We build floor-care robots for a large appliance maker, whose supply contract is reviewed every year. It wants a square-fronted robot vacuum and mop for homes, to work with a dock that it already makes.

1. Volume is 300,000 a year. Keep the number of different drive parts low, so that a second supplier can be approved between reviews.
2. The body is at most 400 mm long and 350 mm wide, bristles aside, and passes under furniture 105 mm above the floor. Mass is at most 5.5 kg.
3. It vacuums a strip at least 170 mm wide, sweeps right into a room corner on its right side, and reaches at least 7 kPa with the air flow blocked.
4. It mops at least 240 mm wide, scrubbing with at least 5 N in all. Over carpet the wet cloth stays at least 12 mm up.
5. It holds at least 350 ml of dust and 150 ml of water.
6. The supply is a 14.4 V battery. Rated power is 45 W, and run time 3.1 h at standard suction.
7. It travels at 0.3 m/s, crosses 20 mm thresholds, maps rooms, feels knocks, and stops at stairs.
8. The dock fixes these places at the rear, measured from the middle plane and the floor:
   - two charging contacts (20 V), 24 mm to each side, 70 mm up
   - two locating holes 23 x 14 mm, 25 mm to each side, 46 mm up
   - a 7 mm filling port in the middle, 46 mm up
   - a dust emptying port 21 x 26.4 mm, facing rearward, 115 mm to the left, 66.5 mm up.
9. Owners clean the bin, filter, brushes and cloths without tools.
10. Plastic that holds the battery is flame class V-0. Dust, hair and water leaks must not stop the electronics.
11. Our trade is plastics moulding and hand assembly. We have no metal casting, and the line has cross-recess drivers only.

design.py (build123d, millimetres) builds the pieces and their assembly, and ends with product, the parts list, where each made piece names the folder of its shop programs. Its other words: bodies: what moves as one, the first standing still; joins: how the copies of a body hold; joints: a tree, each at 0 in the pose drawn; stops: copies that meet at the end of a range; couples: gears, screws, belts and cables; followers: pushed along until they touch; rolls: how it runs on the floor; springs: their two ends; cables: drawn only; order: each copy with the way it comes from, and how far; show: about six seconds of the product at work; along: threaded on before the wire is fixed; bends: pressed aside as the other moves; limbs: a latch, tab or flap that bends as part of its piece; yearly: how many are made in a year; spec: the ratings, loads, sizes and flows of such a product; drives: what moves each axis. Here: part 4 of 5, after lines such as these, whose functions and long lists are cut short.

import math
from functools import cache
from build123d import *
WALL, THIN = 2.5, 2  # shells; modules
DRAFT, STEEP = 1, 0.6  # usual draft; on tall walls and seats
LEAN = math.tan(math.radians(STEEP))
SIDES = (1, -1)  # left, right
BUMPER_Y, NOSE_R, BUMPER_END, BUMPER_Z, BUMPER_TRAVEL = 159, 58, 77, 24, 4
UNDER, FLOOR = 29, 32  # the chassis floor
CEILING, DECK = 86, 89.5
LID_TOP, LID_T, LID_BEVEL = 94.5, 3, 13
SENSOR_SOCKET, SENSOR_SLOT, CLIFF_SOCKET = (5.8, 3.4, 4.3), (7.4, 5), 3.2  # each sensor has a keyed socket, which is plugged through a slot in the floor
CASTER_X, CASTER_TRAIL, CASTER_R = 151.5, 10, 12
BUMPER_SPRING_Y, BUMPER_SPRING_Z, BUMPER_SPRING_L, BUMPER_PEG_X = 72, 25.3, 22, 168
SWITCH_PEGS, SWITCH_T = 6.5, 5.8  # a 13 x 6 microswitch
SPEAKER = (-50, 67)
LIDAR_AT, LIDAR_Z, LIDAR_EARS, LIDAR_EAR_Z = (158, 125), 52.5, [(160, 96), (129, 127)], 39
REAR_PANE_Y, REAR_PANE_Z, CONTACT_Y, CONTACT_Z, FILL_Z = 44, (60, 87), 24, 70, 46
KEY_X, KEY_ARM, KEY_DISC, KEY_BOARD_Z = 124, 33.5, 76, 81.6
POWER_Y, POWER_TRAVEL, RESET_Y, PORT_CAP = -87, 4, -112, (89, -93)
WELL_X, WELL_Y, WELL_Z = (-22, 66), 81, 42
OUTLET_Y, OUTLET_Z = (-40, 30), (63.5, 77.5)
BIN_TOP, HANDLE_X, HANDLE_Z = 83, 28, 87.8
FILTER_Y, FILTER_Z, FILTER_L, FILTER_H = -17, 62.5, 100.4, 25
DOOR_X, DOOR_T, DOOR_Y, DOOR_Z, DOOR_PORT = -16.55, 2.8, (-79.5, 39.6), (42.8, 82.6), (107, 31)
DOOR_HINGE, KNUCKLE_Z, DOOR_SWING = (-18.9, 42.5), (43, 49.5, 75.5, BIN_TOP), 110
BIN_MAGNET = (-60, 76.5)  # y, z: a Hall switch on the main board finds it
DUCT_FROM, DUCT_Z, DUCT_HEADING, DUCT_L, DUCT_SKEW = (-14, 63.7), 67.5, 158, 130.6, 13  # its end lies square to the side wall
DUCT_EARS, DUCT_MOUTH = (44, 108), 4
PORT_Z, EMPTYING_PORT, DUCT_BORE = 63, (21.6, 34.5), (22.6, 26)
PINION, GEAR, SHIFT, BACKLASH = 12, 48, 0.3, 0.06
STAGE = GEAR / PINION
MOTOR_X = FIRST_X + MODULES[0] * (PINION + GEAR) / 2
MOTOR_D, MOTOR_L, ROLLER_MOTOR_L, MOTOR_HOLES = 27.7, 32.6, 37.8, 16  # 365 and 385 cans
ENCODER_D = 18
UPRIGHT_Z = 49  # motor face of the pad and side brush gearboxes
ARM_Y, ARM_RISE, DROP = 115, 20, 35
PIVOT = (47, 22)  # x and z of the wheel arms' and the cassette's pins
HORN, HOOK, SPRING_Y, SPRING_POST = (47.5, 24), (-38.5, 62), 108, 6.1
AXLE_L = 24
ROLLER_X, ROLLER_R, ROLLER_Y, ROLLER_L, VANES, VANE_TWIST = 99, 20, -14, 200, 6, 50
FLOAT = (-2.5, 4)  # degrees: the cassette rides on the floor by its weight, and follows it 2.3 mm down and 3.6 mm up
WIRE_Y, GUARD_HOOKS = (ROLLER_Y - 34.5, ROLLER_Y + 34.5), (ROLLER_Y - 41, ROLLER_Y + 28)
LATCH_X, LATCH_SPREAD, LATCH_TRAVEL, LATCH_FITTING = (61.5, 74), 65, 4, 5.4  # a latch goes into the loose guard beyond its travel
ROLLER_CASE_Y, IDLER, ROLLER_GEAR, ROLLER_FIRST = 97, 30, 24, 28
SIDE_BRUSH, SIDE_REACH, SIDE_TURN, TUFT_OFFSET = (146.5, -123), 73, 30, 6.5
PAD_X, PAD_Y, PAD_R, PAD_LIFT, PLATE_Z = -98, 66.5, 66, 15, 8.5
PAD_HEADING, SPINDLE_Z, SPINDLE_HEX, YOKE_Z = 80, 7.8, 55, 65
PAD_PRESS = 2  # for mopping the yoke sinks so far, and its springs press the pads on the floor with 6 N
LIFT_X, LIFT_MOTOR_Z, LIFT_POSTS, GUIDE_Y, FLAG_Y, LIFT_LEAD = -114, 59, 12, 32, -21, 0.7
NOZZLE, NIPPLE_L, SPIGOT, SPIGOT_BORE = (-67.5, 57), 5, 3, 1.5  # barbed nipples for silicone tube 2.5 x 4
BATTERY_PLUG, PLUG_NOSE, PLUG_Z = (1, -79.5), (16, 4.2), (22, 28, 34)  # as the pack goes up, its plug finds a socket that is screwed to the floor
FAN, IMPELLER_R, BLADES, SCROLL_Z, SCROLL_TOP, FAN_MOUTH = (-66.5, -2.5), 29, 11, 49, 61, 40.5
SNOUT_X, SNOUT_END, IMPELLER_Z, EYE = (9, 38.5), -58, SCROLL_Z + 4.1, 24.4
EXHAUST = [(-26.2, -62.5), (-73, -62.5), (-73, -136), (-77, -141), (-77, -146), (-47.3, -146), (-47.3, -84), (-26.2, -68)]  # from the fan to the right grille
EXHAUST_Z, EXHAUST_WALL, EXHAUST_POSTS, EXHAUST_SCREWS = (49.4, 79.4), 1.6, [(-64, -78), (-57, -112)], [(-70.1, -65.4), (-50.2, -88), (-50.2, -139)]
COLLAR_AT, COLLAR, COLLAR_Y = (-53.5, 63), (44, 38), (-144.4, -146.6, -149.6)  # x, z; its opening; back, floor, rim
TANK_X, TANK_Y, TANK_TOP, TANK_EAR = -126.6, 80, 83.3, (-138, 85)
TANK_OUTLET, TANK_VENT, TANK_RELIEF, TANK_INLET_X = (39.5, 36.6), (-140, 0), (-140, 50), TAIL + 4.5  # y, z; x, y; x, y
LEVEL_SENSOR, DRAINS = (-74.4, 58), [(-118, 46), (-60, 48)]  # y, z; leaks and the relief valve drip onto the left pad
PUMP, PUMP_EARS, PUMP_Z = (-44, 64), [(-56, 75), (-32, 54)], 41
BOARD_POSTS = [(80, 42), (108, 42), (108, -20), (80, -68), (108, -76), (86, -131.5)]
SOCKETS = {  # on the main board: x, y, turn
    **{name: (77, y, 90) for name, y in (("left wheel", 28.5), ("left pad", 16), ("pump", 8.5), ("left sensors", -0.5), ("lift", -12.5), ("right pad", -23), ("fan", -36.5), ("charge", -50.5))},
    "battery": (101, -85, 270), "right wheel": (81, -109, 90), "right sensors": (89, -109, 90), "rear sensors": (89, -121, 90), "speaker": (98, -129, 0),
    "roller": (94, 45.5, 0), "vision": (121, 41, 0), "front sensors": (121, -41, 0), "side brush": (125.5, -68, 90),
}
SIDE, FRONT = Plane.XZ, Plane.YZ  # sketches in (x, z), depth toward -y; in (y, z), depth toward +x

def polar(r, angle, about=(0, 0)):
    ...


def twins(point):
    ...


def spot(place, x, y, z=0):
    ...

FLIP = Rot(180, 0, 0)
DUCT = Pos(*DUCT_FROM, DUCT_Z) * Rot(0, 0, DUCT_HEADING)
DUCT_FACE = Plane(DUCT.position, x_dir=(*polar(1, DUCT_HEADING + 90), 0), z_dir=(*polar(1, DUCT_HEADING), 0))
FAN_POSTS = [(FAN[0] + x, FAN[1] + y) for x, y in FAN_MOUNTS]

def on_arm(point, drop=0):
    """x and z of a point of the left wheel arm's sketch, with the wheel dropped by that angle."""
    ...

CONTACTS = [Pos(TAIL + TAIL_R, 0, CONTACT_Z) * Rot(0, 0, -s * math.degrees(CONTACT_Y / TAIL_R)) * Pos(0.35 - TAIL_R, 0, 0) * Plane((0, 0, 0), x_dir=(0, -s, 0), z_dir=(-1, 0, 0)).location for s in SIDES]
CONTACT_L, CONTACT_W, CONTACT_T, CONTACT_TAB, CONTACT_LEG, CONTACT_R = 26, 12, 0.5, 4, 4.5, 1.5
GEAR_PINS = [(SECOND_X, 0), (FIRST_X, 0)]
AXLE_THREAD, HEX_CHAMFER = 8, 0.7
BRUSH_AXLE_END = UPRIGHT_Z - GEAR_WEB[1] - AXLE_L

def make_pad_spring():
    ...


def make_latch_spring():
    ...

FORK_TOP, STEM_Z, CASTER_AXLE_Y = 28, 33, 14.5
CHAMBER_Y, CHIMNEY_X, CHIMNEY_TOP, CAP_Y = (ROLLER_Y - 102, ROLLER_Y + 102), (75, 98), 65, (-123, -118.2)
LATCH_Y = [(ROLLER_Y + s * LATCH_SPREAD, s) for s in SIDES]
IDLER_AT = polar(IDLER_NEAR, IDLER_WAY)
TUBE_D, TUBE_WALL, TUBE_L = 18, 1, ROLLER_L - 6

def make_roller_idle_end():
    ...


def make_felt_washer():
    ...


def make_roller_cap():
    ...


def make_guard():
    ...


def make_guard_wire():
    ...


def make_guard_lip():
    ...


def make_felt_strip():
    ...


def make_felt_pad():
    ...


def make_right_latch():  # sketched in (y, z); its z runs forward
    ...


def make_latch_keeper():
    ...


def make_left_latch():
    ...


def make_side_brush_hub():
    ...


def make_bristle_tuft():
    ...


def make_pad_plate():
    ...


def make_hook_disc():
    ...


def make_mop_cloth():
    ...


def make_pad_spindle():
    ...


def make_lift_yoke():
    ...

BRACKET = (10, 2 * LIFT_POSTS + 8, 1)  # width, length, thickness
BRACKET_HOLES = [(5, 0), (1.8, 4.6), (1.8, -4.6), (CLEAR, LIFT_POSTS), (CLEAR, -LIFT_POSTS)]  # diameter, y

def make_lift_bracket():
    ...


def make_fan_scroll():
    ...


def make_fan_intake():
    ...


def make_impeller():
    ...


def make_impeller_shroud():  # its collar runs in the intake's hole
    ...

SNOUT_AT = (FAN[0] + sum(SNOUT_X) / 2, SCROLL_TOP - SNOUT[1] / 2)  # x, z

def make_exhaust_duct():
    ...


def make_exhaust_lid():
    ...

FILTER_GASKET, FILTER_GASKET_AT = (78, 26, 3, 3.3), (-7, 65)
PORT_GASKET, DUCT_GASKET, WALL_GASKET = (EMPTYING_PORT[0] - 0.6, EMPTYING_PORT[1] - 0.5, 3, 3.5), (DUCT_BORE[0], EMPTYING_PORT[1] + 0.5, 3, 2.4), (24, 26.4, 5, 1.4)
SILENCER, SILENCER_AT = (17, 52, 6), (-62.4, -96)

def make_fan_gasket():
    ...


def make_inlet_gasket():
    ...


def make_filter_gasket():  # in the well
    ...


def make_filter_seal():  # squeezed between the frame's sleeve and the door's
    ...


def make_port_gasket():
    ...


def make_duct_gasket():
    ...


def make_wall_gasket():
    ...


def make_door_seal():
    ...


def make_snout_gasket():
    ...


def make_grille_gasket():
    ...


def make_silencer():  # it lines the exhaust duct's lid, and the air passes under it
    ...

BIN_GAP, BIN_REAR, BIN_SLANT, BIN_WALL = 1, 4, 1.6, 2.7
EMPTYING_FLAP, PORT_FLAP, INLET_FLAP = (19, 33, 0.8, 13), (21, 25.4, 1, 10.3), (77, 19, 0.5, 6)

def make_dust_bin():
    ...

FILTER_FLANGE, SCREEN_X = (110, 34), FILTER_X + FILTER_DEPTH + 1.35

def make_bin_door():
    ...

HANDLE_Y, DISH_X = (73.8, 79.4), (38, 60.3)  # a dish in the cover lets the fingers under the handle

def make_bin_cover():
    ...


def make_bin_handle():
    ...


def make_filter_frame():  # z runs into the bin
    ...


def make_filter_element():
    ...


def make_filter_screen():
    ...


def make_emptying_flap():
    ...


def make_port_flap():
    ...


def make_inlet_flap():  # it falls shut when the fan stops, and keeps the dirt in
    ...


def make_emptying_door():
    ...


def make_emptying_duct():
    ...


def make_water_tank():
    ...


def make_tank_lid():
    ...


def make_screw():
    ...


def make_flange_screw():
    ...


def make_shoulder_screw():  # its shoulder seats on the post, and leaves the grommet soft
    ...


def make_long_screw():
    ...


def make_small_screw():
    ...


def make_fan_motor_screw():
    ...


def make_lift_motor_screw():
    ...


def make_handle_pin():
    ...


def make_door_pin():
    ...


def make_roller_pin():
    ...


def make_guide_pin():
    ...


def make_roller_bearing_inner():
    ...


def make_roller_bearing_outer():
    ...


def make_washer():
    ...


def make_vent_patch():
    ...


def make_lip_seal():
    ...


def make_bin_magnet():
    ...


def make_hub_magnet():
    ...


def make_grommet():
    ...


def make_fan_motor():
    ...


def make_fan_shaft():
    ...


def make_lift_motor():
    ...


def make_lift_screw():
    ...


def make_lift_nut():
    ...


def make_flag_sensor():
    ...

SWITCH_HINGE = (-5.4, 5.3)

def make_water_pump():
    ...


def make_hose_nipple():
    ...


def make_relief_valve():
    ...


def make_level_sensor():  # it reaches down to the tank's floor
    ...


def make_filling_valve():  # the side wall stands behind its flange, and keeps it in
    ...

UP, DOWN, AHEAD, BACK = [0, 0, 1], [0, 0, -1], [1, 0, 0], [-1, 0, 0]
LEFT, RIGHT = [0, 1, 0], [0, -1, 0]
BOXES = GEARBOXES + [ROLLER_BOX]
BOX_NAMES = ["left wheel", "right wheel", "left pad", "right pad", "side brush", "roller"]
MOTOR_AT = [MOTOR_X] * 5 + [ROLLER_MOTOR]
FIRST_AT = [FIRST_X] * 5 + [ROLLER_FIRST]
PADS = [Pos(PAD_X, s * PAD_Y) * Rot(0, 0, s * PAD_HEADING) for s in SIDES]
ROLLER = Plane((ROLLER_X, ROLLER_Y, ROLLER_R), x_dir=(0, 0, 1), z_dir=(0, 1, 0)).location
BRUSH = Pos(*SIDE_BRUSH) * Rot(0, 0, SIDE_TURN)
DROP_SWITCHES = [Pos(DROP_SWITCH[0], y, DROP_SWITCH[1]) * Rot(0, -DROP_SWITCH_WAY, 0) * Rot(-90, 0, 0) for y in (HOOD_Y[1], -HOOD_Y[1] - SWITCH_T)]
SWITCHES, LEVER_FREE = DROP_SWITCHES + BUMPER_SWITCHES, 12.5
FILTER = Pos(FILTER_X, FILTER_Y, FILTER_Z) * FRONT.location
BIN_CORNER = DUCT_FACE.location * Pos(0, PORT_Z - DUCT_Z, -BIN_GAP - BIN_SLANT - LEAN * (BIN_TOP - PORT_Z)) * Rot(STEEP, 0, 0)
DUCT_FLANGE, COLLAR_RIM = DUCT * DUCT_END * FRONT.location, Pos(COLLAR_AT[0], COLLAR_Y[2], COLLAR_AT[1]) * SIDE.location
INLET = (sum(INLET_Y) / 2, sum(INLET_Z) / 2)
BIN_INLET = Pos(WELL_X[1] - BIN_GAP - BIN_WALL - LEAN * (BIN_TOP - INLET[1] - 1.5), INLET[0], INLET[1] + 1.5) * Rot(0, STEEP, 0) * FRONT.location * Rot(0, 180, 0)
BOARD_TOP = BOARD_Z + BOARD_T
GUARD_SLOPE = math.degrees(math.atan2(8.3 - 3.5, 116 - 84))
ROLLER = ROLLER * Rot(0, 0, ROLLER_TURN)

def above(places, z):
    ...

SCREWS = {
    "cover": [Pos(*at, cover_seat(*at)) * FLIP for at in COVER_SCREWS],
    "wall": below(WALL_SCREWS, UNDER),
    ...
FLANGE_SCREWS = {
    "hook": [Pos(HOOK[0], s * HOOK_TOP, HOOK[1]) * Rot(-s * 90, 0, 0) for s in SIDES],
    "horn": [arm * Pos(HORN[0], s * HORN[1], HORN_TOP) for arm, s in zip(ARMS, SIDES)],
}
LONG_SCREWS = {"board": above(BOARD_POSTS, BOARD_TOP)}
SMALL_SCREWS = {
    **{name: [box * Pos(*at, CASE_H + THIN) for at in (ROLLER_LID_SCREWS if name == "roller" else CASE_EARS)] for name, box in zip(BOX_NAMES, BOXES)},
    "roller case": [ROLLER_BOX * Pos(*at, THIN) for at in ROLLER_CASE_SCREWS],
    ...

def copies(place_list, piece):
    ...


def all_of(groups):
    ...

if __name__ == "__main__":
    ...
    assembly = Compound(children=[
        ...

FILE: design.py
        ROLLER * FLIP * Pos(0, 0, TUBE_L / 2) * make_roller_idle_end(),  # Roller idle end-1
        *copies([ROLLER * way * Pos(0, 0, TUBE_L / 2 + THIN) for way in (Pos(), FLIP)], make_felt_washer()),  # Felt washer
        ROLLER * Pos(0, 0, CAP_Y[0] + 1.1 - ROLLER_Y) * make_roller_pin(),  # Roller pin-1
        ROLLER * Pos(0, 0, CAP_Y[0] + 0.1 - ROLLER_Y) * make_roller_cap(),  # Roller cap-1
        ROLLER * Pos(0, 0, CAP_Y[0] + 1.1 - ROLLER_Y) * make_roller_bearing_outer(),  # Roller bearing outer ring-1
        ROLLER * Pos(0, 0, CAP_Y[0] + 1.1 - ROLLER_Y) * make_roller_bearing_inner(),  # Roller bearing inner ring-1
        make_guard(),  # Guard-1
        *copies([Pos(0, y, 0) for y in WIRE_Y], make_guard_wire()),  # Guard wire
        Pos(76.5, ROLLER_Y, 3.5) * Rot(90, 0, 0) * make_guard_lip(),  # Guard lip-1
        *copies([Pos(100, ROLLER_Y + s * 106.5, 5.9) * Rot(0, -GUARD_SLOPE, 0) * FLIP for s in SIDES], make_felt_strip()),  # Felt strip
        *copies([Pos(68, ROLLER_Y + s * y, 3.5) * FLIP for y in (27.5, 96.5) for s in SIDES] + [Pos(67, ROLLER_Y + s * 106.5, 3.5) * Rot(0, 0, 90) * FLIP for s in SIDES], make_felt_pad()),  # Felt pad
        Pos(LATCH_X[0], LATCH_Y[0][0], 0) * FRONT.location * make_left_latch(),  # Left latch-1
        Pos(LATCH_X[0], LATCH_Y[1][0], 0) * FRONT.location * make_right_latch(),  # Right latch-1
        *copies([Pos(67.7, y - s * 3.95, 10.5) * Rot(s * 90, 0, 0) for y, s in LATCH_Y], make_latch_spring()),  # Latch spring
        *copies([Pos(67.7, y - s * (4 + LATCH_TRAVEL)) * Rot(0, 0, 90 + s * 90) for y, s in LATCH_Y], make_latch_keeper()),  # Latch keeper
        BRUSH * make_side_brush_hub(),  # Side brush hub-1
        *copies([BRUSH * Rot(0, 0, a) * Pos(0, TUFT_OFFSET, 0) for a in (0, 120, 240)], make_bristle_tuft()),  # Bristle tuft
        *copies(PADS, make_pad_plate()),  # Pad plate
        *copies(PADS, make_hook_disc()),  # Hook disc
        *copies(PADS, make_mop_cloth()),  # Mop cloth
        *copies([place * Pos(0, 0, SPINDLE_Z - 2) for place in PADS] + [BRUSH * Pos(0, 0, BRUSH_AXLE_END - 2)], make_hub_magnet()),  # Hub magnet
        *copies(PADS, make_pad_spindle()),  # Pad spindle
        *copies([place * Pos(0, 0, UNDER) for place in PADS], make_lip_seal()),  # Lip seal
        *copies([place * Pos(0, 0, z) for place in PADS for z in (SPINDLE_HEX, YOKE_Z - 0.8)], make_washer()),  # Washer
        *copies([place * Pos(0, 0, SPINDLE_HEX + 0.8) for place in PADS], make_pad_spring()),  # Pad spring
        make_lift_yoke(),  # Lift yoke-1
        *copies(above(twins((LIFT_X, GUIDE_Y)), 33), make_guide_pin()),  # Guide pin
        Pos(LIFT_X, 0, LIFT_MOTOR_Z) * make_lift_bracket(),  # Lift bracket-1
        Pos(LIFT_X, 0, LIFT_MOTOR_Z) * make_lift_motor(),  # Lift motor-1
        Pos(LIFT_X, 0, LIFT_MOTOR_Z) * make_lift_screw(),  # Lift screw-1
        Pos(LIFT_X, 0, YOKE_Z) * make_lift_nut(),  # Lift nut-1
        *copies(above(twins((LIFT_X, BRACKET_HOLES[1][1])), LIFT_MOTOR_Z + BRACKET[2]), make_lift_motor_screw()),  # Lift motor screw
        Pos(LIFT_X, FLAG_Y, FLOOR) * make_flag_sensor(),  # Flag sensor-1
        Pos(*FAN) * make_fan_scroll(),  # Fan scroll-1
        Pos(*FAN) * make_fan_intake(),  # Fan intake-1
        Pos(*FAN, IMPELLER_Z) * make_impeller(),  # Impeller-1
        Pos(*FAN, IMPELLER_Z) * make_impeller_shroud(),  # Impeller shroud-1
        Pos(*FAN, SCROLL_Z) * make_fan_motor(),  # Fan motor-1
        Pos(*FAN, SCROLL_Z) * make_fan_shaft(),  # Fan motor shaft-1
        *copies([Pos(*FAN) * place for place in above(twins((0, 8)), SCROLL_Z + THIN)], make_fan_motor_screw()),  # Fan motor screw
        *copies(above(FAN_POSTS, SCROLL_Z), make_grommet()),  # Grommet
        *copies(above(FAN_POSTS, SCROLL_Z + 4), make_shoulder_screw()),  # Shoulder screw
        Pos(FAN[0] + FAN_MOUTH - 0.05, sum(OUTLET_Y) / 2, sum(OUTLET_Z) / 2) * FRONT.location * make_fan_gasket(),  # Fan gasket-1
        make_exhaust_duct(),  # Exhaust duct-1
        make_exhaust_lid(),  # Exhaust lid-1
        Pos(*SILENCER_AT, EXHAUST_Z[1] - SILENCER[2]) * make_silencer(),  # Silencer-1
        Pos(SNOUT_AT[0], EXHAUST[0][1] - LEAN * (EXHAUST_Z[1] - SNOUT_AT[1]), SNOUT_AT[1]) * Rot(-90 - STEEP, 0, 0) * make_snout_gasket(),  # Snout gasket-1
        COLLAR_RIM * make_grille_gasket(),  # Grille gasket-1
        make_dust_bin(),  # Dust bin-1
        make_bin_cover(),  # Bin cover-1
        make_bin_handle(),  # Bin handle-1
        *copies([Pos(HANDLE_X, s * (HANDLE_Y[1] - 10), HANDLE_Z) * Rot(-s * 90, 0, 0) for s in SIDES], make_handle_pin()),  # Handle pin
        Pos(WELL_X[1] - BIN_GAP - 2.15, *BIN_MAGNET) * FRONT.location * make_bin_magnet(),  # Bin magnet-1
        make_bin_door(),  # Bin door-1
        *copies([Pos(*DOOR_HINGE, z) for z in (KNUCKLE_Z[0], KNUCKLE_Z[3] - 16)], make_door_pin()),  # Door pin
        Pos(DOOR_X, FILTER_Y, FILTER_Z) * FRONT.location * make_door_seal(),  # Door seal-1
        FILTER * make_filter_frame(),  # Filter frame-1
        FILTER * make_filter_element(),  # Filter element-1
        Pos(SCREEN_X, FILTER_Y, FILTER_Z) * FRONT.location * make_filter_screen(),  # Filter screen-1
        Pos(WELL_X[0] + LEAN * (DECK - FILTER_GASKET_AT[1]), *FILTER_GASKET_AT) * Rot(0, -STEEP, 0) * FRONT.location * make_filter_gasket(),  # Filter gasket-1
        FILTER * make_filter_seal(),  # Filter seal-1
        Pos(WELL_X[1] - BIN_GAP - LEAN * (BIN_TOP - INLET[1]), *INLET) * Rot(0, STEEP, 0) * FRONT.location * make_inlet_gasket(),  # Inlet gasket-1
        BIN_INLET * make_inlet_flap(),  # Inlet flap-1
        BIN_CORNER * make_emptying_flap(),  # Emptying flap-1
        BIN_CORNER * Pos(0, 0, EMPTYING_FLAP[2]) * make_emptying_door(),  # Emptying door-1
        BIN_CORNER * make_port_gasket(),  # Port gasket-1
        DUCT_FACE.location * Pos(0, PORT_Z - DUCT_Z, DUCT_MOUTH - DUCT_GASKET[3]) * make_duct_gasket(),  # Duct gasket-1
        DUCT * make_emptying_duct(),  # Emptying duct-1
        DUCT_FLANGE * make_port_flap(),  # Port flap-1
        DUCT_FLANGE * make_wall_gasket(),  # Wall gasket-1
        make_water_tank(),  # Water tank-1
        make_tank_lid(),  # Tank lid-1
        Pos(*TANK_VENT, TANK_TOP) * FLIP * make_vent_patch(),  # Vent patch-1
        Pos(TANK_INLET_X, 0, FILL_Z) * FRONT.location * make_filling_valve(),  # Filling valve-1
        Pos(*TANK_RELIEF, FLOOR + 0.2) * make_relief_valve(),  # Relief valve-1
        Pos(TANK_X - LEAN * (TANK_TOP - LEVEL_SENSOR[1]), *LEVEL_SENSOR) * Rot(0, STEEP, 0) * FRONT.location * make_level_sensor(),  # Level sensor-1
        *copies([Pos(TANK_X + 1, *TANK_OUTLET) * FRONT.location, *above(twins(NOZZLE), FLOOR)], make_hose_nipple()),  # Hose nipple
        make_water_pump(),  # Water pump-1
        *copies(all_of(SCREWS), make_screw()),  # Screw
        *copies(all_of(FLANGE_SCREWS), make_flange_screw()),  # Flange screw
        *copies(all_of(LONG_SCREWS), make_long_screw()),  # Long screw
        *copies(all_of(SMALL_SCREWS), make_small_screw()),  # Small screw
    ])


# ---------------------------------------------------------------- the product
def made(material, finish, *names, **more):
    return {name: {"folder": name.lower().replace(" ", "_"), "material": material, "finish": finish, **more} for name in names}


def bought(what, material, finish, grams, **more):
    return {"bought": what, "material": material, "finish": finish, "grams": grams, **more}


def tapped(d, pitch, apart, depth):
    return [{"male": False, "d": d, "pitch": pitch, "from": [0, s * apart / 2, 0], "to": [0, s * apart / 2, -depth]} for s in SIDES]


def tapping(start, end):
    return [{"male": True, "d": 2.9, "pitch": -1.1, "from": [0, 0, -start], "to": [0, 0, -end]}]


def n(piece, *numbers):
    return [f"{piece}-{k}" for k in numbers or (1,)]


def each(*pieces):
    return [f"{piece}-1" for piece in pieces]


def screws(*keys):
    """The copies of the screws listed under these keys."""
    tables = (("Screw", SCREWS), ("Flange screw", FLANGE_SCREWS), ("Long screw", LONG_SCREWS), ("Small screw", SMALL_SCREWS))
    return [f"{piece}-{k + 1}" for piece, table in tables for k, key in enumerate(key for key, group in table.items() for _ in group) if key in keys]


def put(names, way=UP, travel=110, **more):
    return {"put": [names] if isinstance(names, str) else names, "from": way, "travel": travel, **more}


def group(name, way, first, *steps, travel=110, **more):
    return [{"group": name, "steps": [{"put": [first] if isinstance(first, str) else first}, *steps]}, put(f"@{name}", way, travel, **more)]

def set_down(steps, aside):
    """A group that is lowered beside its place, and then pushed home onto its gasket."""
    return [steps[0], {"put": steps[1]["put"], "path": [aside, [0, 0, 110]]}]


def against(way):
    return [-v for v in way]


def heading(place):
    """Where the z axis of a place points."""
    return [round(b - a, 4) for a, b in zip(spot(place, 0, 0), spot(place, 0, 0, 1))]


def hinge(name, on, at, axis, **more):
    return {"name": name, "type": "hinge", "on": on, "moves": name, "at": list(at), "axis": axis, **more}


def slide(name, on, at, axis, travel, back=0, **more):
    return {"name": name, "type": "slide", "on": on, "moves": name, "at": list(at), "axis": axis, "range": [back, travel], **more}


BLACK, GREY, GLOSS = "#232426 plastic", "#8b8c90 plastic", "#101113 plastic"
WHEEL_MOTOR = "brushed DC motor 365, 14.4 V, 7000 rpm, 5 W, with flatted shaft, magnetic encoder and suppression capacitors"
BRUSH_MOTOR = "brushed DC motor 365, 14.4 V, 9500 rpm, 6 W, with flatted shaft and suppression capacitors"
ROLLER_MOTOR_NAME = "brushed DC motor 385, 14.4 V, 11000 rpm, 12 W, with flatted shaft and suppression capacitors"
FAN_MOTOR = "ventilated brushless blower motor 40 x 13, 14.4 V, 35000 rpm, 55 W, with knurled shaft, driver and Hall speed sensor"  # the knurl is left plain
LIFT_MOTOR = "N20 gear motor 12 V, 1 W, 900 rpm, with encoder, lead screw M4 and knurled flange nut"  # the knurl is left plain
LIDAR_NAME = "dual-laser lidar with turning mirror, motor and encoder, 210 degrees, 10 m, 5 V 2 W"
BEARING, MOP = "ball bearing 6700ZZ 10 x 15 x 4", "chenille mop pad 132 with self-adhesive hook disc"
MICROSWITCH, POWER_SWITCH = "sprung lever snap-action switch 12.8 x 5.8, 30 V 1 A, solder lugs", "detented on-off slider switch 12.7 x 6.9, 30 V 0.5 A, three pins"

pieces = {
    **made("PC-ABS V0", BLACK, "Chassis", "Bottom cover", "Upper shell"),
    **made("ABS", BLACK, "Key disc", "Caster fork", "Side brush hub", "Bin handle", "Filter frame", "Emptying duct", "Emptying door", "Exhaust duct", "Exhaust lid"),
    **made("ABS", GREY, "Roller drive end", "Roller idle end"),
    **made("PBT-GF30", BLACK, "Left wheel hood", "Right wheel hood", "Left wheel arm", "Right wheel arm", "Gear case", "Gear lid", "Roller gear case", "Roller gear lid", "Fan scroll", "Fan intake"),
    **made("PC-ABS", BLACK, "Side wall", "Bumper", "Bumper strip", "Wheel hub", "Cassette", "Guard", "Latch keeper", "Pad plate"),
    **made("PC-ABS", GLOSS, "Bumper trim"),
    **made("PC", "#5c5d61 paint", "Lid"),
    **made("PC", GLOSS, "Front window", "Lidar bezel", "Rear panel"),
    **made("PC", "#b9bcbe plastic", "Key"),
    **made("PC", "#3a3f46 plastic", "Dust bin", "Bin cover", "Bin door"),
    **made("ABS", "#d9dcdf plastic", "Water tank", "Tank lid"),
    **made("ABS", "#e0262c plastic", "Power slider"),
    **made("TPE", BLACK, "Port cap", "Screw plug"),
    **made("TPE", "#55565a plastic", "Tyre"),
    **made("acetal (POM)", "white plastic", "First gear", "Output gear", "Pad gear", "Roller gear", "Lift yoke"),
    **made("acetal (POM)", GREY, "Left latch", "Right latch", "Roller cap"),
    **made("PA6", "#e6dfc8 plastic", "Second gear", "Idler gear"),
    **made("PA6", GREY, "Caster roller"),
    **made("PA6-GF30", GREY, "Impeller", "Impeller shroud"),
    **made("rubber NR", "#5f6064 rubber", "Roller sleeve"),
    **made("rubber EPDM", "black rubber", "Guard lip", "Suction cuff", "Emptying flap", "Port flap", "Inlet flap"),
    **made("foam", "black foam", "Fan gasket", "Inlet gasket", "Filter gasket", "Filter seal", "Port gasket", "Duct gasket", "Wall gasket", "Door seal", "Snout gasket", "Grille gasket", "Silencer"),
    **made("felt", "black felt", "Felt washer", "Felt strip", "Felt pad"),
    **made("brass C360", "brass", "Motor pinion"),
    **made("phosphor bronze", "nickel", "Charging contact"),
    **made("aluminium 6063-T6", "aluminium", "Roller tube", "Heat sink"),
    **made("galvanised steel DX51D", "zinc steel", "Lift bracket", "Board shield", "Pivot cheek"),
    **made("cold-heading steel C10C", "nickel", "Lid stud", "Pivot pin", "Caster stem", "Caster axle"),
    **made("stainless steel 420", "stainless steel", "Pad spindle"),
    **made("stainless steel 420", "stainless steel", "Axle", threads=[{"male": False, "d": 3, "pitch": 0.5, "from": [0, 0, end], "to": [0, 0, abs(end - AXLE_THREAD)]} for end in (0, AXLE_L)]),
    **made("stainless steel 304", "stainless steel", "Guard wire", "Pad spring", "Latch spring"),
    **made("spring steel", "steel", "Wheel spring", "Bumper spring"),
    **made("FR4", "green", "Main board", "Key board"),
    "Wheel motor": bought(WHEEL_MOTOR, "steel", "zinc steel", 66, threads=tapped(2.5, 0.45, MOTOR_HOLES, 3.8)),
    "Wheel motor shaft": bought(WHEEL_MOTOR, "steel", "steel", 0.4),
    "Pad and brush motor": bought(BRUSH_MOTOR, "steel", "zinc steel", 61, threads=tapped(2.5, 0.45, MOTOR_HOLES, 3.8)),
    "Pad and brush motor shaft": bought(BRUSH_MOTOR, "steel", "steel", 0.4),
    "Roller motor": bought(ROLLER_MOTOR_NAME, "steel", "zinc steel", 80, threads=tapped(2.5, 0.45, MOTOR_HOLES, 3.8)),
    "Roller motor shaft": bought(ROLLER_MOTOR_NAME, "steel", "steel", 0.4),
    "Fan motor": bought(FAN_MOTOR, "steel", "zinc steel", 84, threads=tapped(2, 0.4, 16, 3)),
    "Fan motor shaft": bought(FAN_MOTOR, "steel", "steel", 1),
    "Lift motor": bought(LIFT_MOTOR, "steel", "zinc steel", 11, threads=tapped(1.6, 0.35, 2 * BRACKET_HOLES[1][1], 2.8)),
    "Lift screw": bought(LIFT_MOTOR, "steel", "steel", 2.5),
    "Lift nut": bought(LIFT_MOTOR, "brass", "brass", 0.9),
    "Lidar": bought(LIDAR_NAME, "PC", GLOSS, 85),
    "Lidar window": bought(LIDAR_NAME, "PC", "clear", 1.3),
    "Lidar mirror": bought(LIDAR_NAME, "aluminium", "chrome", 3),
    "Camera module": bought("twin obstacle camera with line lasers, 5 V 1 W", "PC", GLOSS, 38),
    "Vision module": bought("shielded vision computer module with Wi-Fi antenna, 5 V 4 W", "FR4", "tin", 24),
    "Battery": bought("lithium-ion battery 14.4 V 6.4 Ah, 4S2P 18650, with keyed plug, protection board, fuse and thermistor", "steel", "#2b62b5 plastic", 450),
    "Battery socket": bought("blind-mate battery socket, flame class V-0, five blades of 7 A, with leads", "pbt", "black plastic", 3),
    "Battery pad": bought("self-adhesive silicone foam pad 20 x 40 x 2, flame class V-0", "foam", "black foam", 0.5),
    "Water pump": bought("diaphragm water pump 12 V 1.5 W, two outlets", "PP", "white plastic", 32),
    "Filling valve": bought("flanged duckbill check valve 8", "silicone", "black rubber", 0.3),
    "Relief valve": bought("umbrella relief valve 9, opens at 0.1 bar", "silicone", "black rubber", 0.1),
    "Level sensor": bought("capacitive liquid level strip 10 x 46, 3.3 V, pulse-width output, self-adhesive", "FR4", BLACK, 1.5),
    "Hose nipple": bought("barbed press-in hose nipple 2.5", "pom", "white plastic", 0.06),
    "Speaker": bought("loudspeaker 28 x 5, 8 ohm, 1 W, self-adhesive back", "ABS", GLOSS, 6),
    "Cliff sensor": bought("infrared cliff sensor module 3.3 V", "PC", "#3c3d42 plastic", 2.5),
    "Wall sensor": bought("infrared wall distance sensor with window, 3.3 V", "PC", GLOSS, 3.5),
    "Carpet sensor": bought("ultrasonic carpet sensor in rubber sleeve, 3.3 V", "rubber", "black rubber", 3),
    "Dock receiver": bought("infrared dock receiver module 3.3 V", "PC", GLOSS, 1),
    "Flag sensor": bought("slotted optical switch 3.3 V", "PC", BLACK, 0.8),
    "Microswitch": bought(MICROSWITCH, "pbt", "black plastic", 0.5),
    "Switch lever": bought(MICROSWITCH, "stainless steel 301", "stainless steel", 0.1),
    "Power switch": bought(POWER_SWITCH, "zinc steel", "zinc steel", 1.5),
    "Power switch lever": bought(POWER_SWITCH, "pom", "black plastic", 0.3),
    "Reset switch": bought("tact switch 6 x 6 x 15", "pbt", "black plastic", 0.4),
    "Bearing outer ring": bought(BEARING, "steel", "steel", 1.3),
    "Bearing inner ring": bought(BEARING, "steel", "steel", 0.6),
    "Roller bearing outer ring": {"bought": "BEARING 683"},
    "Roller bearing inner ring": {"bought": "BEARING 683"},
    "Caster bush": bought("sintered bronze bush 4 x 8 x 8", "bronze", "bronze", 2),
    "Board spacer": bought("nylon spacer 3.2 x 6 x 4", "PA6", "white plastic", 0.1),
    "Lip seal": bought("shaft lip seal 10 x 16 x 3", "rubber NBR", "black rubber", 0.5),
    "Grommet": bought("rubber grommet 4 x 6 x 9", "rubber", "black rubber", 0.3),
    "Touch spring": bought("conical touch key spring 4 x 8 x 12, tinned", "steel", "tin", 0.2, flexible=True),
    "Vent patch": bought("self-adhesive watertight vent membrane 6, on polyester fleece", "fabric", "white", 0.01),
    "Mop cloth": bought(MOP, "fabric", "#a4a5a9 fabric", 22),
    "Hook disc": bought(MOP, "fabric", "black fabric", 4),
    "Bristle tuft": bought("nylon bristle tuft", "PA6", "#38393c plastic", 0.5, flexible=True),
    "Filter element": bought("pleated filter element 97 x 22 x 10", "paper", "white", 6),
    "Filter screen": bought("woven filter screen 103 x 28", "stainless steel", "stainless steel", 2.5),
    "Lid magnet": {"bought": "MAGNET 10x4"},
    "Hub magnet": {"bought": "MAGNET 6x2"},
    "Bin magnet": {"bought": "MAGNET 8x2"},
    "Gear pin": {"bought": "ISO2338 2x14"},
    "Handle pin": bought("grooved pin 2 x 10, ISO 8745", "stainless steel", "stainless steel", 0.25),  # the grooves are left plain
    "Door pin": bought("grooved pin 2 x 16, ISO 8745", "stainless steel", "stainless steel", 0.4),
    "Cassette pin": {"bought": "ISO2338 3x14"},
    "Roller pin": {"bought": "ISO2338 3x20"},
    "Guide pin": {"bought": "ISO2338 4x50"},
    "E-clip": {"bought": "DIN6799 3.2"},
    "Washer": {"bought": "ISO7089 M4"},
    "Screw": {"bought": "TAPPING 2.9x9.5", "finish": "blackened steel"},
    "Flange screw": bought("flange head tapping screw 2.9 x 9.5, head 7", "steel", "zinc steel", 0.9, threads=tapping(0, 9.5)),
    "Shoulder screw": bought("flange head tapping screw 2.9 x 13 with shoulder 4 x 6", "steel", "zinc steel", 1.6, threads=tapping(6, 13)),
    "Long screw": {"bought": "TAPPING 2.9x13"},
    "Small screw": {"bought": "TAPPING 2.2x6.5", "finish": "blackened steel"},
    "Motor screw": {"bought": "ISO7045 M2.5x5"},
    "Fan motor screw": {"bought": "ISO7045 M2x4"},
    "Lift motor screw": {"bought": "ISO7045 M1.6x3"},
    "Axle screw": {"bought": "ISO7045 M3x8", "finish": "blackened steel"},
}

# The six gearboxes, each with its case, lid, motor, rotor, middle and output gear, and the body that carries it
CASES = each("Left wheel arm", "Right wheel arm") + n("Gear case", 1, 2, 3) + each("Roller gear case")
LIDS = n("Gear lid", 1, 2, 3, 4, 5) + each("Roller gear lid")
CANS = n("Wheel motor", 1, 2) + n("Pad and brush motor", 1, 2, 3) + each("Roller motor")
SHAFTS = n("Wheel motor shaft", 1, 2) + n("Pad and brush motor shaft", 1, 2, 3) + each("Roller motor shaft")
MIDDLES = n("Second gear", 1, 2, 3, 4, 5) + each("Idler gear")
OUTPUTS = n("Output gear", 1, 2) + n("Pad gear", 1, 2) + n("Output gear", 3) + each("Roller gear")
CARRIERS = ["left arm", "right arm", "frame", "frame", "frame", "cassette"]
BOX_AXES = [LEFT, LEFT, UP, UP, UP, LEFT]


def pair(piece, k):
    return n(piece, 2 * k + 1, 2 * k + 2)


def bearing(number):
    return n("Bearing outer ring", number) + n("Bearing inner ring", number)


bodies = {
    "frame": each("Chassis"),
    "bumper": each("Bumper", "Bumper strip", "Bumper trim", "Front window", "Lidar bezel") + n("Wall sensor", 2) + screws("strip"),
    "left arm": screws("horn")[:1], "right arm": screws("horn")[1:],
    **{f"{side} wheel": [f"{piece}-{k}" for piece in ("Wheel hub", "Tyre", "Axle")] + n("Axle screw", k, k + 2) for k, side in ((1, "left"), (2, "right"))},
    "caster": each("Caster fork", "Caster stem", "Caster axle") + n("E-clip", 3), "caster roller": each("Caster roller"),
    "cassette": each("Cassette", "Suction cuff", "Guard", "Guard lip", "Roller cap", "Roller bearing outer ring") + pair("Guard wire", 0) + pair("Felt strip", 0) + n("Felt pad", *range(1, 7)) + pair("Latch spring", 0) + pair("Latch keeper", 0) + screws("roller case"),
    "roller": each("Roller tube", "Roller sleeve", "Roller drive end", "Roller idle end", "Roller pin", "Roller bearing inner ring") + pair("Felt washer", 0),
    "left latch": each("Left latch"), "right latch": each("Right latch"),
    "side brush": each("Side brush hub") + n("Axle", 3) + n("Axle screw", 5) + n("Hub magnet", 3) + n("Bristle tuft", 1, 2, 3),
    "left pad": [], "right pad": [],
    **{f"{side} pad float": [f"{piece}-{k + 1}" for piece in ("Pad spindle", "Pad plate", "Hook disc", "Mop cloth", "Hub magnet", "E-clip")] + n("Washer", 2 * k + 1) for k, side in enumerate(("left", "right"))},
    "pad lift": each("Lift yoke", "Lift nut") + n("Washer", 2, 4), "lift screw": each("Lift screw"),
    "fan": each("Impeller", "Impeller shroud", "Fan motor shaft"), "lidar scan": each("Lidar mirror"),
    "lid": each("Lid") + n("Lid stud", 1, 2, 3),
    "bin": each("Dust bin", "Bin cover", "Bin magnet", "Inlet gasket", "Inlet flap", "Port gasket", "Emptying flap", "Emptying door") + pair("Handle pin", 0) + pair("Door pin", 0),
    "bin door": each("Bin door", "Door seal", "Filter screen", "Filter frame", "Filter element", "Filter seal"),
    "bin handle": each("Bin handle"), "power switch": each("Power slider", "Power switch lever"),
}
joints = [
    slide("bumper", "frame", (BUMPER_PEG_X, 0, UNDER), BACK, BUMPER_TRAVEL),
    *[hinge(f"{side} arm", "frame", (PIVOT[0], s * SPRING_Y, PIVOT[1]), RIGHT, range=[0, DROP], lifted=True) for side, s in zip(("left", "right"), SIDES)],
    hinge("caster", "frame", (CASTER_X, 0, STEM_Z + 5), UP), hinge("caster roller", "caster", (CASTER_X - CASTER_TRAIL, 0, CASTER_R), LEFT),
    hinge("cassette", "frame", (PIVOT[0], 0, PIVOT[1]), RIGHT, range=list(FLOAT), lifted=True, holds_by="load"),
    *[slide(f"{side} latch", "cassette", (sum(LATCH_X) / 2, y, 7), [0, -s, 0], LATCH_TRAVEL) for side, (y, s) in zip(("left", "right"), LATCH_Y)],
    slide("pad lift", "frame", (LIFT_X, 0, YOKE_Z), UP, PAD_LIFT, -PAD_PRESS), hinge("lift screw", "frame", (LIFT_X, 0, LIFT_MOTOR_Z), UP),
    hinge("fan", "frame", (*FAN, SCROLL_Z), DOWN), hinge("lidar scan", "frame", (*LIDAR_AT, LIDAR_Z - 9), UP),
    slide("lid", "frame", (0, 0, LID_TOP), UP, 120, loose=True),
    slide("bin", "frame", (HANDLE_X, 0, BIN_TOP), UP, 55, comes_out=True, after={"lid": 120}, holds_by="hand"),  # its foam gaskets and the lid hold it
    hinge("bin handle", "bin", (HANDLE_X, 0, HANDLE_Z), RIGHT, range=[0, 90], after={"lid": 120}, holds_by="hand"),
    hinge("bin door", "bin", (*DOOR_HINGE, FILTER_Z), DOWN, range=[0, DOOR_SWING], after={"lid": 120, "bin": 55, "door catch": 5}, holds_by=each("Bin door", "Dust bin")),
    slide("power switch", "frame", (KEY_X, POWER_Y, BOARD_TOP + 7), RIGHT, POWER_TRAVEL, holds_by=each("Power switch", "Power switch lever")),
]
couples = [{"follows": "lift screw", "drive": "pad lift", "ratio": -360 / LIFT_LEAD, "between": each("Lift screw", "Lift nut"), "unit": True}]
joins = []
for k, (name, box, carrier, axis) in enumerate(zip(BOX_NAMES, BOXES, CARRIERS, BOX_AXES)):
    first, pinion, middle = f"First gear-{k + 1}", f"Motor pinion-{k + 1}", IDLER_AT if name == "roller" else GEAR_PINS[0]
    ratios = (ROLLER_GEAR / IDLER, IDLER / PINION, STAGE) if name == "roller" else (STAGE,) * 3
    bodies[carrier] += [CASES[k], LIDS[k], CANS[k], *pair("Motor screw", k), *pair("Gear pin", k), *pair("Bearing outer ring", k), *screws(name)]
    bodies[name] += [OUTPUTS[k], *pair("Bearing inner ring", k)]
    train = [name, f"{name} second gear", f"{name} first gear", f"{name} rotor"]
    bodies.update({train[1]: [MIDDLES[k]], train[2]: [first], train[3]: [SHAFTS[k], pinion]})
    joints += [hinge(link_name, carrier, spot(box, *at, 7), axis) for link_name, at in zip(train, [(0, 0), middle, (FIRST_AT[k], 0), (MOTOR_AT[k], 0)])]
    gears = [OUTPUTS[k], MIDDLES[k], first, pinion]
    couples += [{"follows": train[j + 1], "drive": train[j], "ratio": -ratios[j], "between": [gears[j + 1], gears[j]]} for j in range(3)]
    joins += [[pinion, SHAFTS[k], "glue"], *[[pin, CASES[k], "press"] for pin in pair("Gear pin", k)], *[[inner, OUTPUTS[k], "press"] for inner in pair("Bearing inner ring", k)],
              *[[outer, seat, "press"] for outer, seat in zip(pair("Bearing outer ring", k), (CASES[k], LIDS[k]))]]
joints += [slide(f"{side} pad float", f"{side} pad", (PAD_X, s * PAD_Y, UPRIGHT_Z - 7), UP, PAD_LIFT, -PAD_PRESS) for side, s in zip(("left", "right"), SIDES)]


SWITCH_NAMES = ["left drop switch", "right drop switch", "left bumper switch", "right bumper switch"]
bodies.update({name: n("Switch lever", k + 1) for k, name in enumerate(SWITCH_NAMES)})
joints += [hinge(name, "frame", spot(place, *SWITCH_HINGE, SWITCH_T / 2), heading(place), range=[1 - LEVER_FREE, 0]) for name, place in zip(SWITCH_NAMES, SWITCHES)]


def joined(how, host, *guests):
    return [[guest, host, how] for guest in guests]


joins += [
    *joined("press", "Chassis-1", "Caster bush-1", "Carpet sensor-1", *n("Cliff sensor", *range(1, 7)), *n("Microswitch", 3, 4), *pair("Guide pin", 0), *pair("Lip seal", 0), *pair("Cassette pin", 0)),
    *joined("glue", "Chassis-1", "Flag sensor-1", "Battery pad-1"), *joined("glue", "Side wall-1", "Rear panel-1", "Wall sensor-1"), *joined("glue", "Rear panel-1", "Dock receiver-1", *pair("Charging contact", 0)),
    *joined("press", "Upper shell-1", "Port cap-1", *pair("Screw plug", 0)), *joined("glue", "Upper shell-1", "Key disc-1", "Filter gasket-1", *n("Lid magnet", 1, 2, 3)), ["Key-1", "Key disc-1", "glue"],
    *joined("glue", "Lid-1", *n("Lid stud", 1, 2, 3)), ["Power slider-1", "Power switch lever-1", "press"], *joined("solder", "Main board-1", "Power switch-1", "Reset switch-1"), ["Touch spring-1", "Key board-1", "solder"],
    ["Bumper trim-1", "Bumper-1", "weld"], *joined("glue", "Bumper-1", "Front window-1", "Lidar bezel-1", "Wall sensor-2"),
    *[entry for k, side in ((1, "Left"), (2, "Right")) for entry in (
        *joined("press", f"{side} wheel hood-1", f"Pivot pin-{k}", f"Microswitch-{k}"), *joined("press", f"Axle-{k}", f"Output gear-{k}", f"Wheel hub-{k}"), [f"Tyre-{k}", f"Wheel hub-{k}", "overmould"],
        [f"Hub magnet-{k}", f"Pad plate-{k}", "glue"], [f"Hub magnet-{k}", f"Pad spindle-{k}", "magnet"], [f"Hook disc-{k}", f"Pad plate-{k}", "glue"], [f"E-clip-{k}", f"Pad spindle-{k}", "snap"])],
    ["Output gear-3", "Axle-3", "press"], ["Hub magnet-3", "Axle-3", "magnet"], *joined("glue", "Side brush hub-1", "Hub magnet-3", *n("Bristle tuft", 1, 2, 3)),
    *joined("press", "Caster fork-1", "Caster stem-1", "Caster axle-1"), ["E-clip-3", "Caster stem-1", "snap"],
    ["Guard-1", "Cassette-1", "snap"],  # its hooks go in tilted and the two latches catch; it comes off by hand for the roller
    *joined("weld", "Guard-1", *pair("Latch keeper", 0)), ["Suction cuff-1", "Cassette-1", "glue"], *joined("glue", "Guard-1", *pair("Guard wire", 0), "Guard lip-1", *pair("Felt strip", 0), *n("Felt pad", *range(1, 7))),
    ["Roller sleeve-1", "Roller tube-1", "overmould"], *joined("glue", "Roller tube-1", "Roller drive end-1", "Roller idle end-1"), *joined("press", "Roller pin-1", "Roller idle end-1", "Roller bearing inner ring-1"),
    ["Roller bearing outer ring-1", "Roller cap-1", "press"], ["Felt washer-1", "Roller drive end-1", "glue"], ["Felt washer-2", "Roller idle end-1", "glue"],
    ["Heat sink-1", "Vision module-1", "glue"], ["Lift nut-1", "Lift yoke-1", "press"], ["Impeller-1", "Fan motor shaft-1", "press"], ["Fan gasket-1", "Fan intake-1", "glue"],
    ["Impeller shroud-1", "Impeller-1", "weld"], ["Silencer-1", "Exhaust lid-1", "glue"], *joined("glue", "Exhaust duct-1", "Speaker-1", "Snout gasket-1", "Grille gasket-1"),
    ["Bin cover-1", "Dust bin-1", "weld"], *joined("press", "Bin cover-1", *pair("Handle pin", 0)), *joined("glue", "Dust bin-1", "Bin magnet-1", "Inlet gasket-1", "Inlet flap-1", "Port gasket-1", "Emptying flap-1"),
    ["Emptying door-1", "Emptying flap-1", "glue"], *joined("press", "Dust bin-1", *pair("Door pin", 0)), *joined("glue", "Bin door-1", "Door seal-1", "Filter screen-1"),
    ["Filter seal-1", "Bin door-1", "press"], *joined("glue", "Filter frame-1", "Filter element-1", "Filter seal-1"),  # the filter pulls out of the door by its tab
    *joined("glue", "Emptying duct-1", "Duct gasket-1", "Wall gasket-1", "Port flap-1"), ["Tank lid-1", "Water tank-1", "weld"], ["Vent patch-1", "Tank lid-1", "glue"],
    *joined("press", "Water tank-1", "Filling valve-1", "Relief valve-1", "Hose nipple-1"), *joined("press", "Chassis-1", *n("Hose nipple", 2, 3)), ["Level sensor-1", "Water tank-1", "glue"],
]


def case_steps(k):
    """Bearing, pins and motor go into a gear case."""
    way = heading(BOXES[k])
    return [put(bearing(2 * k + 1), way, 40), put(pair("Gear pin", k), way, 40), *group(f"motor {k + 1}", against(way), [CANS[k], SHAFTS[k]], put(f"Motor pinion-{k + 1}", way, 20), travel=40), put(pair("Motor screw", k), way, 40)]


def gear_steps(k):
    """The gears go in, and the lid closes the case."""
    way, gears = heading(BOXES[k]), [OUTPUTS[k], f"First gear-{k + 1}", MIDDLES[k]]
    return [*[put(gear, way, 45) for gear in gears], *group(f"gear lid {k + 1}", way, LIDS[k], put(bearing(2 * k + 2), against(way), 20), travel=40), put(screws(BOX_NAMES[k]), way, 30)]


def switch(number):
    return n("Microswitch", number) + n("Switch lever", number)


def wheel_module(k):
    side, out = ("Left", "Right")[k], (LEFT, RIGHT)[k]
    arm = group(f"arm {k + 1}", out, CASES[k], *case_steps(k), *gear_steps(k), put(f"Axle-{k + 1}", out, 60), put(f"Axle screw-{k + 3}", against(out), 40),
                put(f"Wheel spring-{k + 1}", against(out), 30), put(screws("horn")[k], against(out), 30),
                *group(f"wheel {k + 1}", out, f"Wheel hub-{k + 1}", put(f"Tyre-{k + 1}", out, 40), travel=50), put(f"Axle screw-{k + 1}", out, 30), travel=70)
    return group(f"wheel module {k + 1}", UP, f"{side} wheel hood-1", put(switch(k + 1), out, 60), *arm,
                 put(f"Pivot cheek-{k + 1}", out, 70), put(screws("cheek")[2 * k:2 * k + 2], out, 70), put(f"Pivot pin-{k + 1}", out, 70), put(screws("hook")[k], out, 60))


def pad_steps(k):  # the cloth clings to the hook disc and peels off for washing; they go in as one unit
    return group(f"pad {k}", DOWN, f"Pad plate-{k}", put(f"Hub magnet-{k}", UP, 20), put([f"Hook disc-{k}", f"Mop cloth-{k}"], DOWN, 20), travel=40)


DUCT_WAY = heading(DUCT_FACE.location)
order = [
    {"put": each("Chassis")},
    put(each("Caster bush", "Carpet sensor", "Battery pad"), DOWN, 40), put(pair("Lip seal", 0) + n("Hose nipple", 2, 3)), put(switch(3), DOWN, 30), put(switch(4), DOWN, 30), put(pair("Guide pin", 0) + each("Flag sensor", "Battery socket")), put(screws("socket")),
    *group("caster", DOWN, "Caster fork-1", put("Caster stem-1", UP, 30), put("Caster roller-1", DOWN, 30), put("Caster axle-1", LEFT, 60), travel=50), {"put": n("E-clip", 3), "path": [[-12, 0, 0], [0, 0, 60]]},
    *group("cassette", DOWN, "Guard-1", put(pair("Guard wire", 0), DOWN, 20), put(each("Guard lip") + pair("Felt strip", 0) + n("Felt pad", *range(1, 7)), DOWN, 15),
           *[{"put": each(f"{side} latch"), "path": [[0, -s * LATCH_FITTING, 0], [0, 0, -25]]} for side, s in zip(("Left", "Right"), SIDES)], put(pair("Latch spring", 0), UP, 20), put(pair("Latch keeper", 0), UP, 20),
           *group("brush chamber", UP, "Cassette-1",
                  *group("roller", DOWN, "Roller tube-1", put("Roller sleeve-1", LEFT, 220), put("Roller drive end-1", LEFT, 30), put("Roller idle end-1", RIGHT, 30), put("Felt washer-1", LEFT, 40), put("Felt washer-2", RIGHT, 30), put("Roller pin-1", RIGHT, 30),
                         *group("roller cap", RIGHT, "Roller cap-1", put(each("Roller bearing outer ring", "Roller bearing inner ring"), LEFT, 15), travel=20), travel=50),
                  *group("roller gear case", LEFT, CASES[5], *case_steps(5), travel=60), put(screws("roller case"), LEFT, 40), *gear_steps(5),
                  travel=30, aside={f"{side} latch-1": [0, -s * (LATCH_TRAVEL - 0.3), 0] for side, s in zip(("Left", "Right"), SIDES)})),
    put("Cassette pin-1", LEFT, 90), put("Cassette pin-2", RIGHT, 90), put("Suction cuff-1"), put(n("Cliff sensor", *range(1, 7)), DOWN, 40),
    *[step for k in (2, 3, 4) for step in group(f"{BOX_NAMES[k]} drive", UP, CASES[k], *case_steps(k), *gear_steps(k))], put(screws("lug")), put("Axle-3", DOWN, 60), put("Axle screw-5"),
    put(pair("Pad spindle", 0), DOWN, 80), put(n("Washer", 1, 3)), put(pair("Pad spring", 0)), put(n("Washer", 2, 4)),
    *group("lift motor", UP, each("Lift motor", "Lift screw"), put("Lift bracket-1", UP, 40), put(pair("Lift motor screw", 0), UP, 40)), put(screws("lift")),
    *group("yoke", UP, "Lift yoke-1", put("Lift nut-1", DOWN, 40)),
    *[{"put": n("E-clip", k + 1), "path": [[*polar(-5.5, s * PAD_HEADING), 0], [0, 0, 60]]} for k, s in enumerate(SIDES)],
    put("Water pump-1"), put(screws("pump")),
    *group("tank", UP, "Water tank-1", *group("tank lid", UP, "Tank lid-1", put("Vent patch-1", DOWN, 20), travel=20), put("Filling valve-1", BACK, 30), put("Relief valve-1", DOWN, 20), put(each("Hose nipple", "Level sensor"), AHEAD, 20)),
    put(screws("tank")),
    *group("side wall", UP, "Side wall-1", *group("rear panel", BACK, "Rear panel-1", put(pair("Charging contact", 0), BACK, 20), put("Dock receiver-1", AHEAD, 20), travel=20), put("Wall sensor-1", RIGHT, 20)),
    put(screws("wall"), DOWN, 50),
    *set_down(group("exhaust", UP, "Exhaust duct-1", put(each("Speaker", "Grille gasket"), RIGHT, 20), put("Snout gasket-1", LEFT, 20)), [0, 2.5, 0]), put(screws("exhaust")),
    *group("exhaust lid", UP, "Exhaust lid-1", put("Silencer-1", DOWN, 20)), put(screws("exhaust lid")),
    *wheel_module(0), *wheel_module(1), put(screws("hood")),
    *set_down(group("fan", UP, "Fan scroll-1", put(each("Fan motor", "Fan motor shaft"), DOWN, 30), put(pair("Fan motor screw", 0), UP, 30), *group("impeller", UP, "Impeller-1", put("Impeller shroud-1", UP, 20), travel=30),
                    put(n("Grommet", 1, 2, 3), UP, 30), put("Fan intake-1", UP, 30), put(screws("fan"), UP, 40), put("Fan gasket-1", AHEAD, 20)), [0, 1.5, 0]), put(n("Shoulder screw", 1, 2, 3)),
    *set_down(group("duct", UP, "Emptying duct-1", put(each("Port flap", "Wall gasket"), heading(DUCT_FLANGE), 20), put("Duct gasket-1", against(DUCT_WAY), 20)), [*polar(-3.5, DUCT_HEADING), 0]), put(screws("duct")),
    put(each("Lidar", "Lidar window", "Lidar mirror")), put(each("Camera module", "Vision module")), put(screws("lidar", "camera", "vision")), put("Heat sink-1"),
    put("Board shield-1"), put(n("Board spacer", *range(1, len(BOARD_POSTS) + 1))),
    *group("main board", UP, "Main board-1", put(each("Power switch", "Power switch lever"), UP, 20), put("Reset switch-1", UP, 20)), put(screws("board")),
    *group("upper shell", UP, "Upper shell-1", put(n("Lid magnet", 1, 2, 3), DOWN, 60), {"put": each("Filter gasket"), "path": [[10, 0, 0], [0, 0, 50]]},
           *group("key", UP, "Key disc-1", put("Key-1", UP, 20), *group("key board", DOWN, "Key board-1", put("Touch spring-1", UP, 20), travel=20), put(screws("key"), DOWN, 20), travel=30)),
    put(screws("tower"), DOWN), put(screws("deck")), put(pair("Screw plug", 0) + each("Port cap")),
    *group("bumper", AHEAD, "Bumper-1", put("Bumper trim-1", UP, 20), put("Front window-1", AHEAD, 20), put("Lidar bezel-1", [0.7071, 0.7071, 0], 30), put("Wall sensor-2", RIGHT, 20), travel=130),
    put("Bumper strip-1", DOWN, 50), put(screws("strip"), DOWN, 50), put(pair("Bumper spring", 0), DOWN, 50), put("Power slider-1"),
    put("Battery-1", DOWN, 60), put("Bottom cover-1", DOWN, 50), put(screws("cover"), DOWN, 50),
    *group("side brush", DOWN, "Side brush hub-1", put(n("Bristle tuft", 1, 2, 3) + n("Hub magnet", 3), UP, 30), travel=40), *pad_steps(1), *pad_steps(2),
    *group("bin", UP, "Dust bin-1", {"put": each("Inlet flap"), "path": [[-10, 0, 0], [0, 0, 50]]}, put("Bin cover-1", UP, 20), put("Bin handle-1", UP, 20), put("Handle pin-1", LEFT, 20), put("Handle pin-2", RIGHT, 20),
           put(each("Emptying flap", "Port gasket"), DUCT_WAY, 20), put("Emptying door-1", DUCT_WAY, 20), put(each("Inlet gasket", "Bin magnet"), AHEAD, 20),
           {"group": "door", "steps": [{"put": each("Bin door")}, put(each("Door seal", "Filter screen"), AHEAD, 30)]}, {"put": ["@door"], "path": [[0, -0.7, 0], [-30, 0, 0]]}, put("Door pin-1", DOWN, 30), put("Door pin-2", UP, 30),
           *group("filter", BACK, "Filter frame-1", put("Filter seal-1", AHEAD, 25), put("Filter element-1", AHEAD, 25), travel=30)),
    *group("lid", UP, "Lid-1", put(n("Lid stud", 1, 2, 3), DOWN, 20)),
]

RED, SHEATH, WHITE, BLUE, TUBE = "red rubber", "black rubber", "white rubber", "blue rubber", "#dfe6ea rubber"


# Rails: VM, 14.4 V 8 A (12 A fuse, two 7 A contacts a pole), from the battery through the power switch's MOSFET; +5V, 3 A, step-down from VM; +3V3, 0.3 A, from +5V.
# The dock's 20 V comes through the contacts to a charger, 16.8 V 1.2 A, which reads the pack's thermistor and works without the controller.
# VM feeds a DRV8871 bridge for each wheel (0.5 A, held to 0.9) and the lift (0.1, 0.6), a DRV8231A, which reports its current, for each pad (0.5, 1.1), the roller (0.85, 1.9) and the side brush (0.15, 0.4),
# +5V feeds the speaker's amplifier and, through a switch, the vision module (1.4 A), which serves lidar, cameras and key board. +3V3 feeds the encoders and drop switches, which share their motors' plugs, the four sensor looms and the bin's Hall switch.
# The controller switches the bridges off on a cliff, bumper or wheel-drop signal and on a jam, but at a cliff it keeps the wheels braked, with both inputs of their bridges high; it does not start without the bin, and stops the pump when the tank is empty or a pad, by its current, is lost.
# A shunt in VM shows it the whole robot's current, and it holds 45 W by slowing the fan, then the pads.
# The power switch cuts all rails. A lead starts at the socket of its name and is one sheath of all its cores, or is drawn as single cores
def cable(d, finish, start, leaves, *points, end, arrives, moving=()):
    """A cable through points; moving names the bodies that carry its last ones."""
    path = [start, *points, end]
    ways = [leaves, *[(Vector(b) - Vector(p)).normalized() + (Vector(p) - Vector(a)).normalized() for a, p, b in zip(path, path[1:], path[2:])], arrives]
    carriers = ["frame"] * (len(path) - len(moving)) + list(moving)
    return {"d": d, "finish": finish, "through": [[body, [round(v, 1) for v in p], [round(v, 2) for v in Vector(way).normalized()]] for body, p, way in zip(carriers, path, ways)]}


def lead(socket, d, *points, end, arrives, moving=(), finish=SHEATH, pin=0):
    """pin: how far along the socket from its middle the lead starts."""
    x, y, angle = SOCKETS[socket]
    plug = (*polar(pin, angle, (x, y)), BOARD_TOP + (4 if "sensors" in socket or socket == "speaker" else 6))
    return cable(d, finish, plug, (Vector(points[0]) - Vector(plug)).normalized() + Vector(0, 0, 0.4), *points, end=end, arrives=arrives, moving=moving)


def twin_lead(socket, d, *points, tails, arrives, moving=(), span=2):
    """A red and a black core side by side; each tail ends on one terminal."""
    rise = math.copysign(0.65 * d, points[0][1] - SOCKETS[socket][1])  # the core from the farther pin lies on top
    return [lead(socket, d, *[(x, y, z + s * rise) for x, y, z in points], *tail[:-1], end=tail[-1], arrives=way, moving=moving, finish=finish, pin=-s * span / 2)
            for s, tail, way, finish in zip(SIDES, tails, arrives, (RED, SHEATH))]


def channel(side, z, rear=None):
    """The way between the bin well and a wheel hood."""
    return on_side(side, (71.5, 79, z), (63, 88, z - 1), (20, 88, (z + (rear or z)) / 2), (-41, 88, rear or z))


def on_side(side, *points):
    return [(x, side * y, z) for x, y, z in points]


def battery_core(k, finish):
    """From the flat plug on the board, down the right channel, to the socket in the floor."""
    (x, y, _), (end_x, end_y) = SOCKETS["battery"], BATTERY_PLUG
    return cable(1.7, finish, (x - 7.7, y + 3.96 * k, BOARD_TOP + 3), BACK, (x - 20, y + 3.96 * k, BOARD_TOP + 3), (71, y - 2 + 1.7 * k, 74.5 + 0.8 * k), (56, -88.5, 68 + 2 * k), (end_x + 16 - 2 * k, -90, 56 + 1.6 * k), (end_x + 1 - 3.2 * k, -90.3, 43),
                 end=(end_x - 3.2 * k, end_y - 4, 35.6), arrives=LEFT)


def over_exhaust(z, y):
    """From the right channel over the exhaust duct's lid."""
    return [(-16, -88, z), (-44, y, 83.6), (-74, y - 1, 83.4)]


def under_exhaust(z, dy=0):
    return [(-13, -87.5 + dy, z + 6), (-28, -83.5 + dy, z), (-41, -72 + dy, z - 2.5)]


ENCODER = on_arm((MOTOR_X, 0))
BARB_X, INLET_BARB_Z, OUTLET_BARB_Z = PUMP[0] - 12, PUMP_Z - 2.5, PUMP_Z + 6.5
SOCKET_Z = UNDER + SENSOR_SOCKET[2]
REAR_LOOM = [(85, -108, 82), (75, -92, 83.5), (62, -87, 83.5)]
cables = [
    *[battery_core(k, finish) for k, finish in zip(range(-2, 3), (RED, RED, WHITE, SHEATH, SHEATH))],
    # Each wheel's plug serves its motor, encoder and drop switch
    *[entry for side, s, first in (("left", 1, [(76, 40, 83), (74, 70, 80), (66, 86, 78)]), ("right", -1, [(78, -98, 83), (72, -89.5, 81.5), (63, -87.5, 78.5)])) for entry in (
        lead(f"{side} wheel", 2.4, *first, *on_side(s, (53.5, 91.5, 76.6), (51, 102, 77), (55, 128, 78), (ENCODER[0], 144.5, 76.5)), end=(ENCODER[0], s * 149.7, ENCODER[1] + ENCODER_D / 2), arrives=DOWN, moving=[f"{side} arm"] * 2),
        lead(f"{side} wheel", 1.2, *[(x, y, z - 2) for x, y, z in first], *on_side(s, (52, 91.5, 74.3), (45, 97.5, 76), (29, 97, 76), (19, 97, 68), (20.5, 97.5, 60)), end=spot(DROP_SWITCHES[side == "right"], 0, -5, SWITCH_T / 2), arrives=AHEAD, finish=WHITE, pin=6))],
    *[core for side, s, points in (("left", 1, [(74, 26, 83), (72, 58, 78), *channel(1, 68, 48), (-53, 101, 49), (-62, 114, 64)]), ("right", -1, [(74, -36, 83.6), *channel(-1, 82.4, 82.4)[:-1], (-38, -89, 83.4), (-51, -95.5, 83.4), (-60, -107, 83.4)]))
      for core in twin_lead(f"{side} pad", 1.2, *points, tails=[on_side(s, (-68, 120, 82.6), (-78.7, 124, 83.3)), on_side(s, (-69, 114, 82.4), (-80, 117, 83.3), (-92, 120, 83.3), (-96.4, 127.2, 83.3))], arrives=[BACK, (-0.3, s, 0)])],
    *twin_lead("side brush", 1.2, (129, -66, 83.5), tails=[[(137.5, -63, 83.3)], [(138, -69, 83.3), (150, -69.5, 83.3), (155.5, -63, 83.3)]], arrives=[AHEAD, (0.3, 1, 0)]),
    *twin_lead("roller", 1.2, (93.5, 50, 81), tails=[[(91, 54.6, 75), (89, 54.4, 68), (90, 57.5, 63)], [(96, 54.6, 75), (103, 54.4, 68), (108, 57.5, 63)]], arrives=[(0.3, 0.5, -1)] * 2, moving=["cassette"] * 2),
    lead("lift", 2, (74, -24, 82), (71, -62, 80), *channel(-1, 78, 50)[:-1], *under_exhaust(45.5, 0.5), (-57, -47, 37), (-82, -28, 36), (-99, -9, 37), end=(LIFT_X + 5, -2, 37.5), arrives=BACK, finish=BLUE),
    lead("fan", 3, (74.5, -48, 82), *channel(-1, 80.5, 56)[:-1], *under_exhaust(47, -1), (-48, -46, 42), end=(-56, -19.5, 42), arrives=(-0.5, 1, 0), finish=RED),
    *twin_lead("pump", 1, (73, 18, 82), (71, 52, 77), *channel(1, 62, 47)[:-1], (-34, 88, 47), tails=[[(-42 + s * 3, 85, 43), (PUMP[0] + s * 3, PUMP[1] + 15, PUMP_Z + 2)] for s in SIDES], arrives=[RIGHT] * 2, span=1.5),
    *[lead("charge", 1.5, (75.5 + pin, -60, 83), *channel(-1, 84.4, 82)[:3], *over_exhaust(82.4, -83.4 - pin), (-104, -94, z + 8), (-136, -96, z), (-149, -86, z), (-154, -62, z), *last,
           end=spot(place, CONTACT_L / 2 + CONTACT_R + 0.3, 0, 0.3 - CONTACT_LEG), arrives=(-0.3, 1, 0.3), finish=finish, pin=pin)
      for z, place, last, finish, pin in ((70, CONTACTS[1], [(-156.8, -28, 68)], RED, -1.25), (66, CONTACTS[0], [(-157.3, -25, 64), (-157.3, -4, 65)], SHEATH, 1.25))],
    lead("speaker", 1.4, (92, -120, 82), *REAR_LOOM, (-20, -90.5, 84.5), (-46, -94, 84.6), (-56, -112, 84), (-58, -135, 83.6), (-58, -141, 78), (-58, -141.2, 71.5), end=(-57, COLLAR_Y[1], SPEAKER[1] - 1), arrives=RIGHT, finish=WHITE),
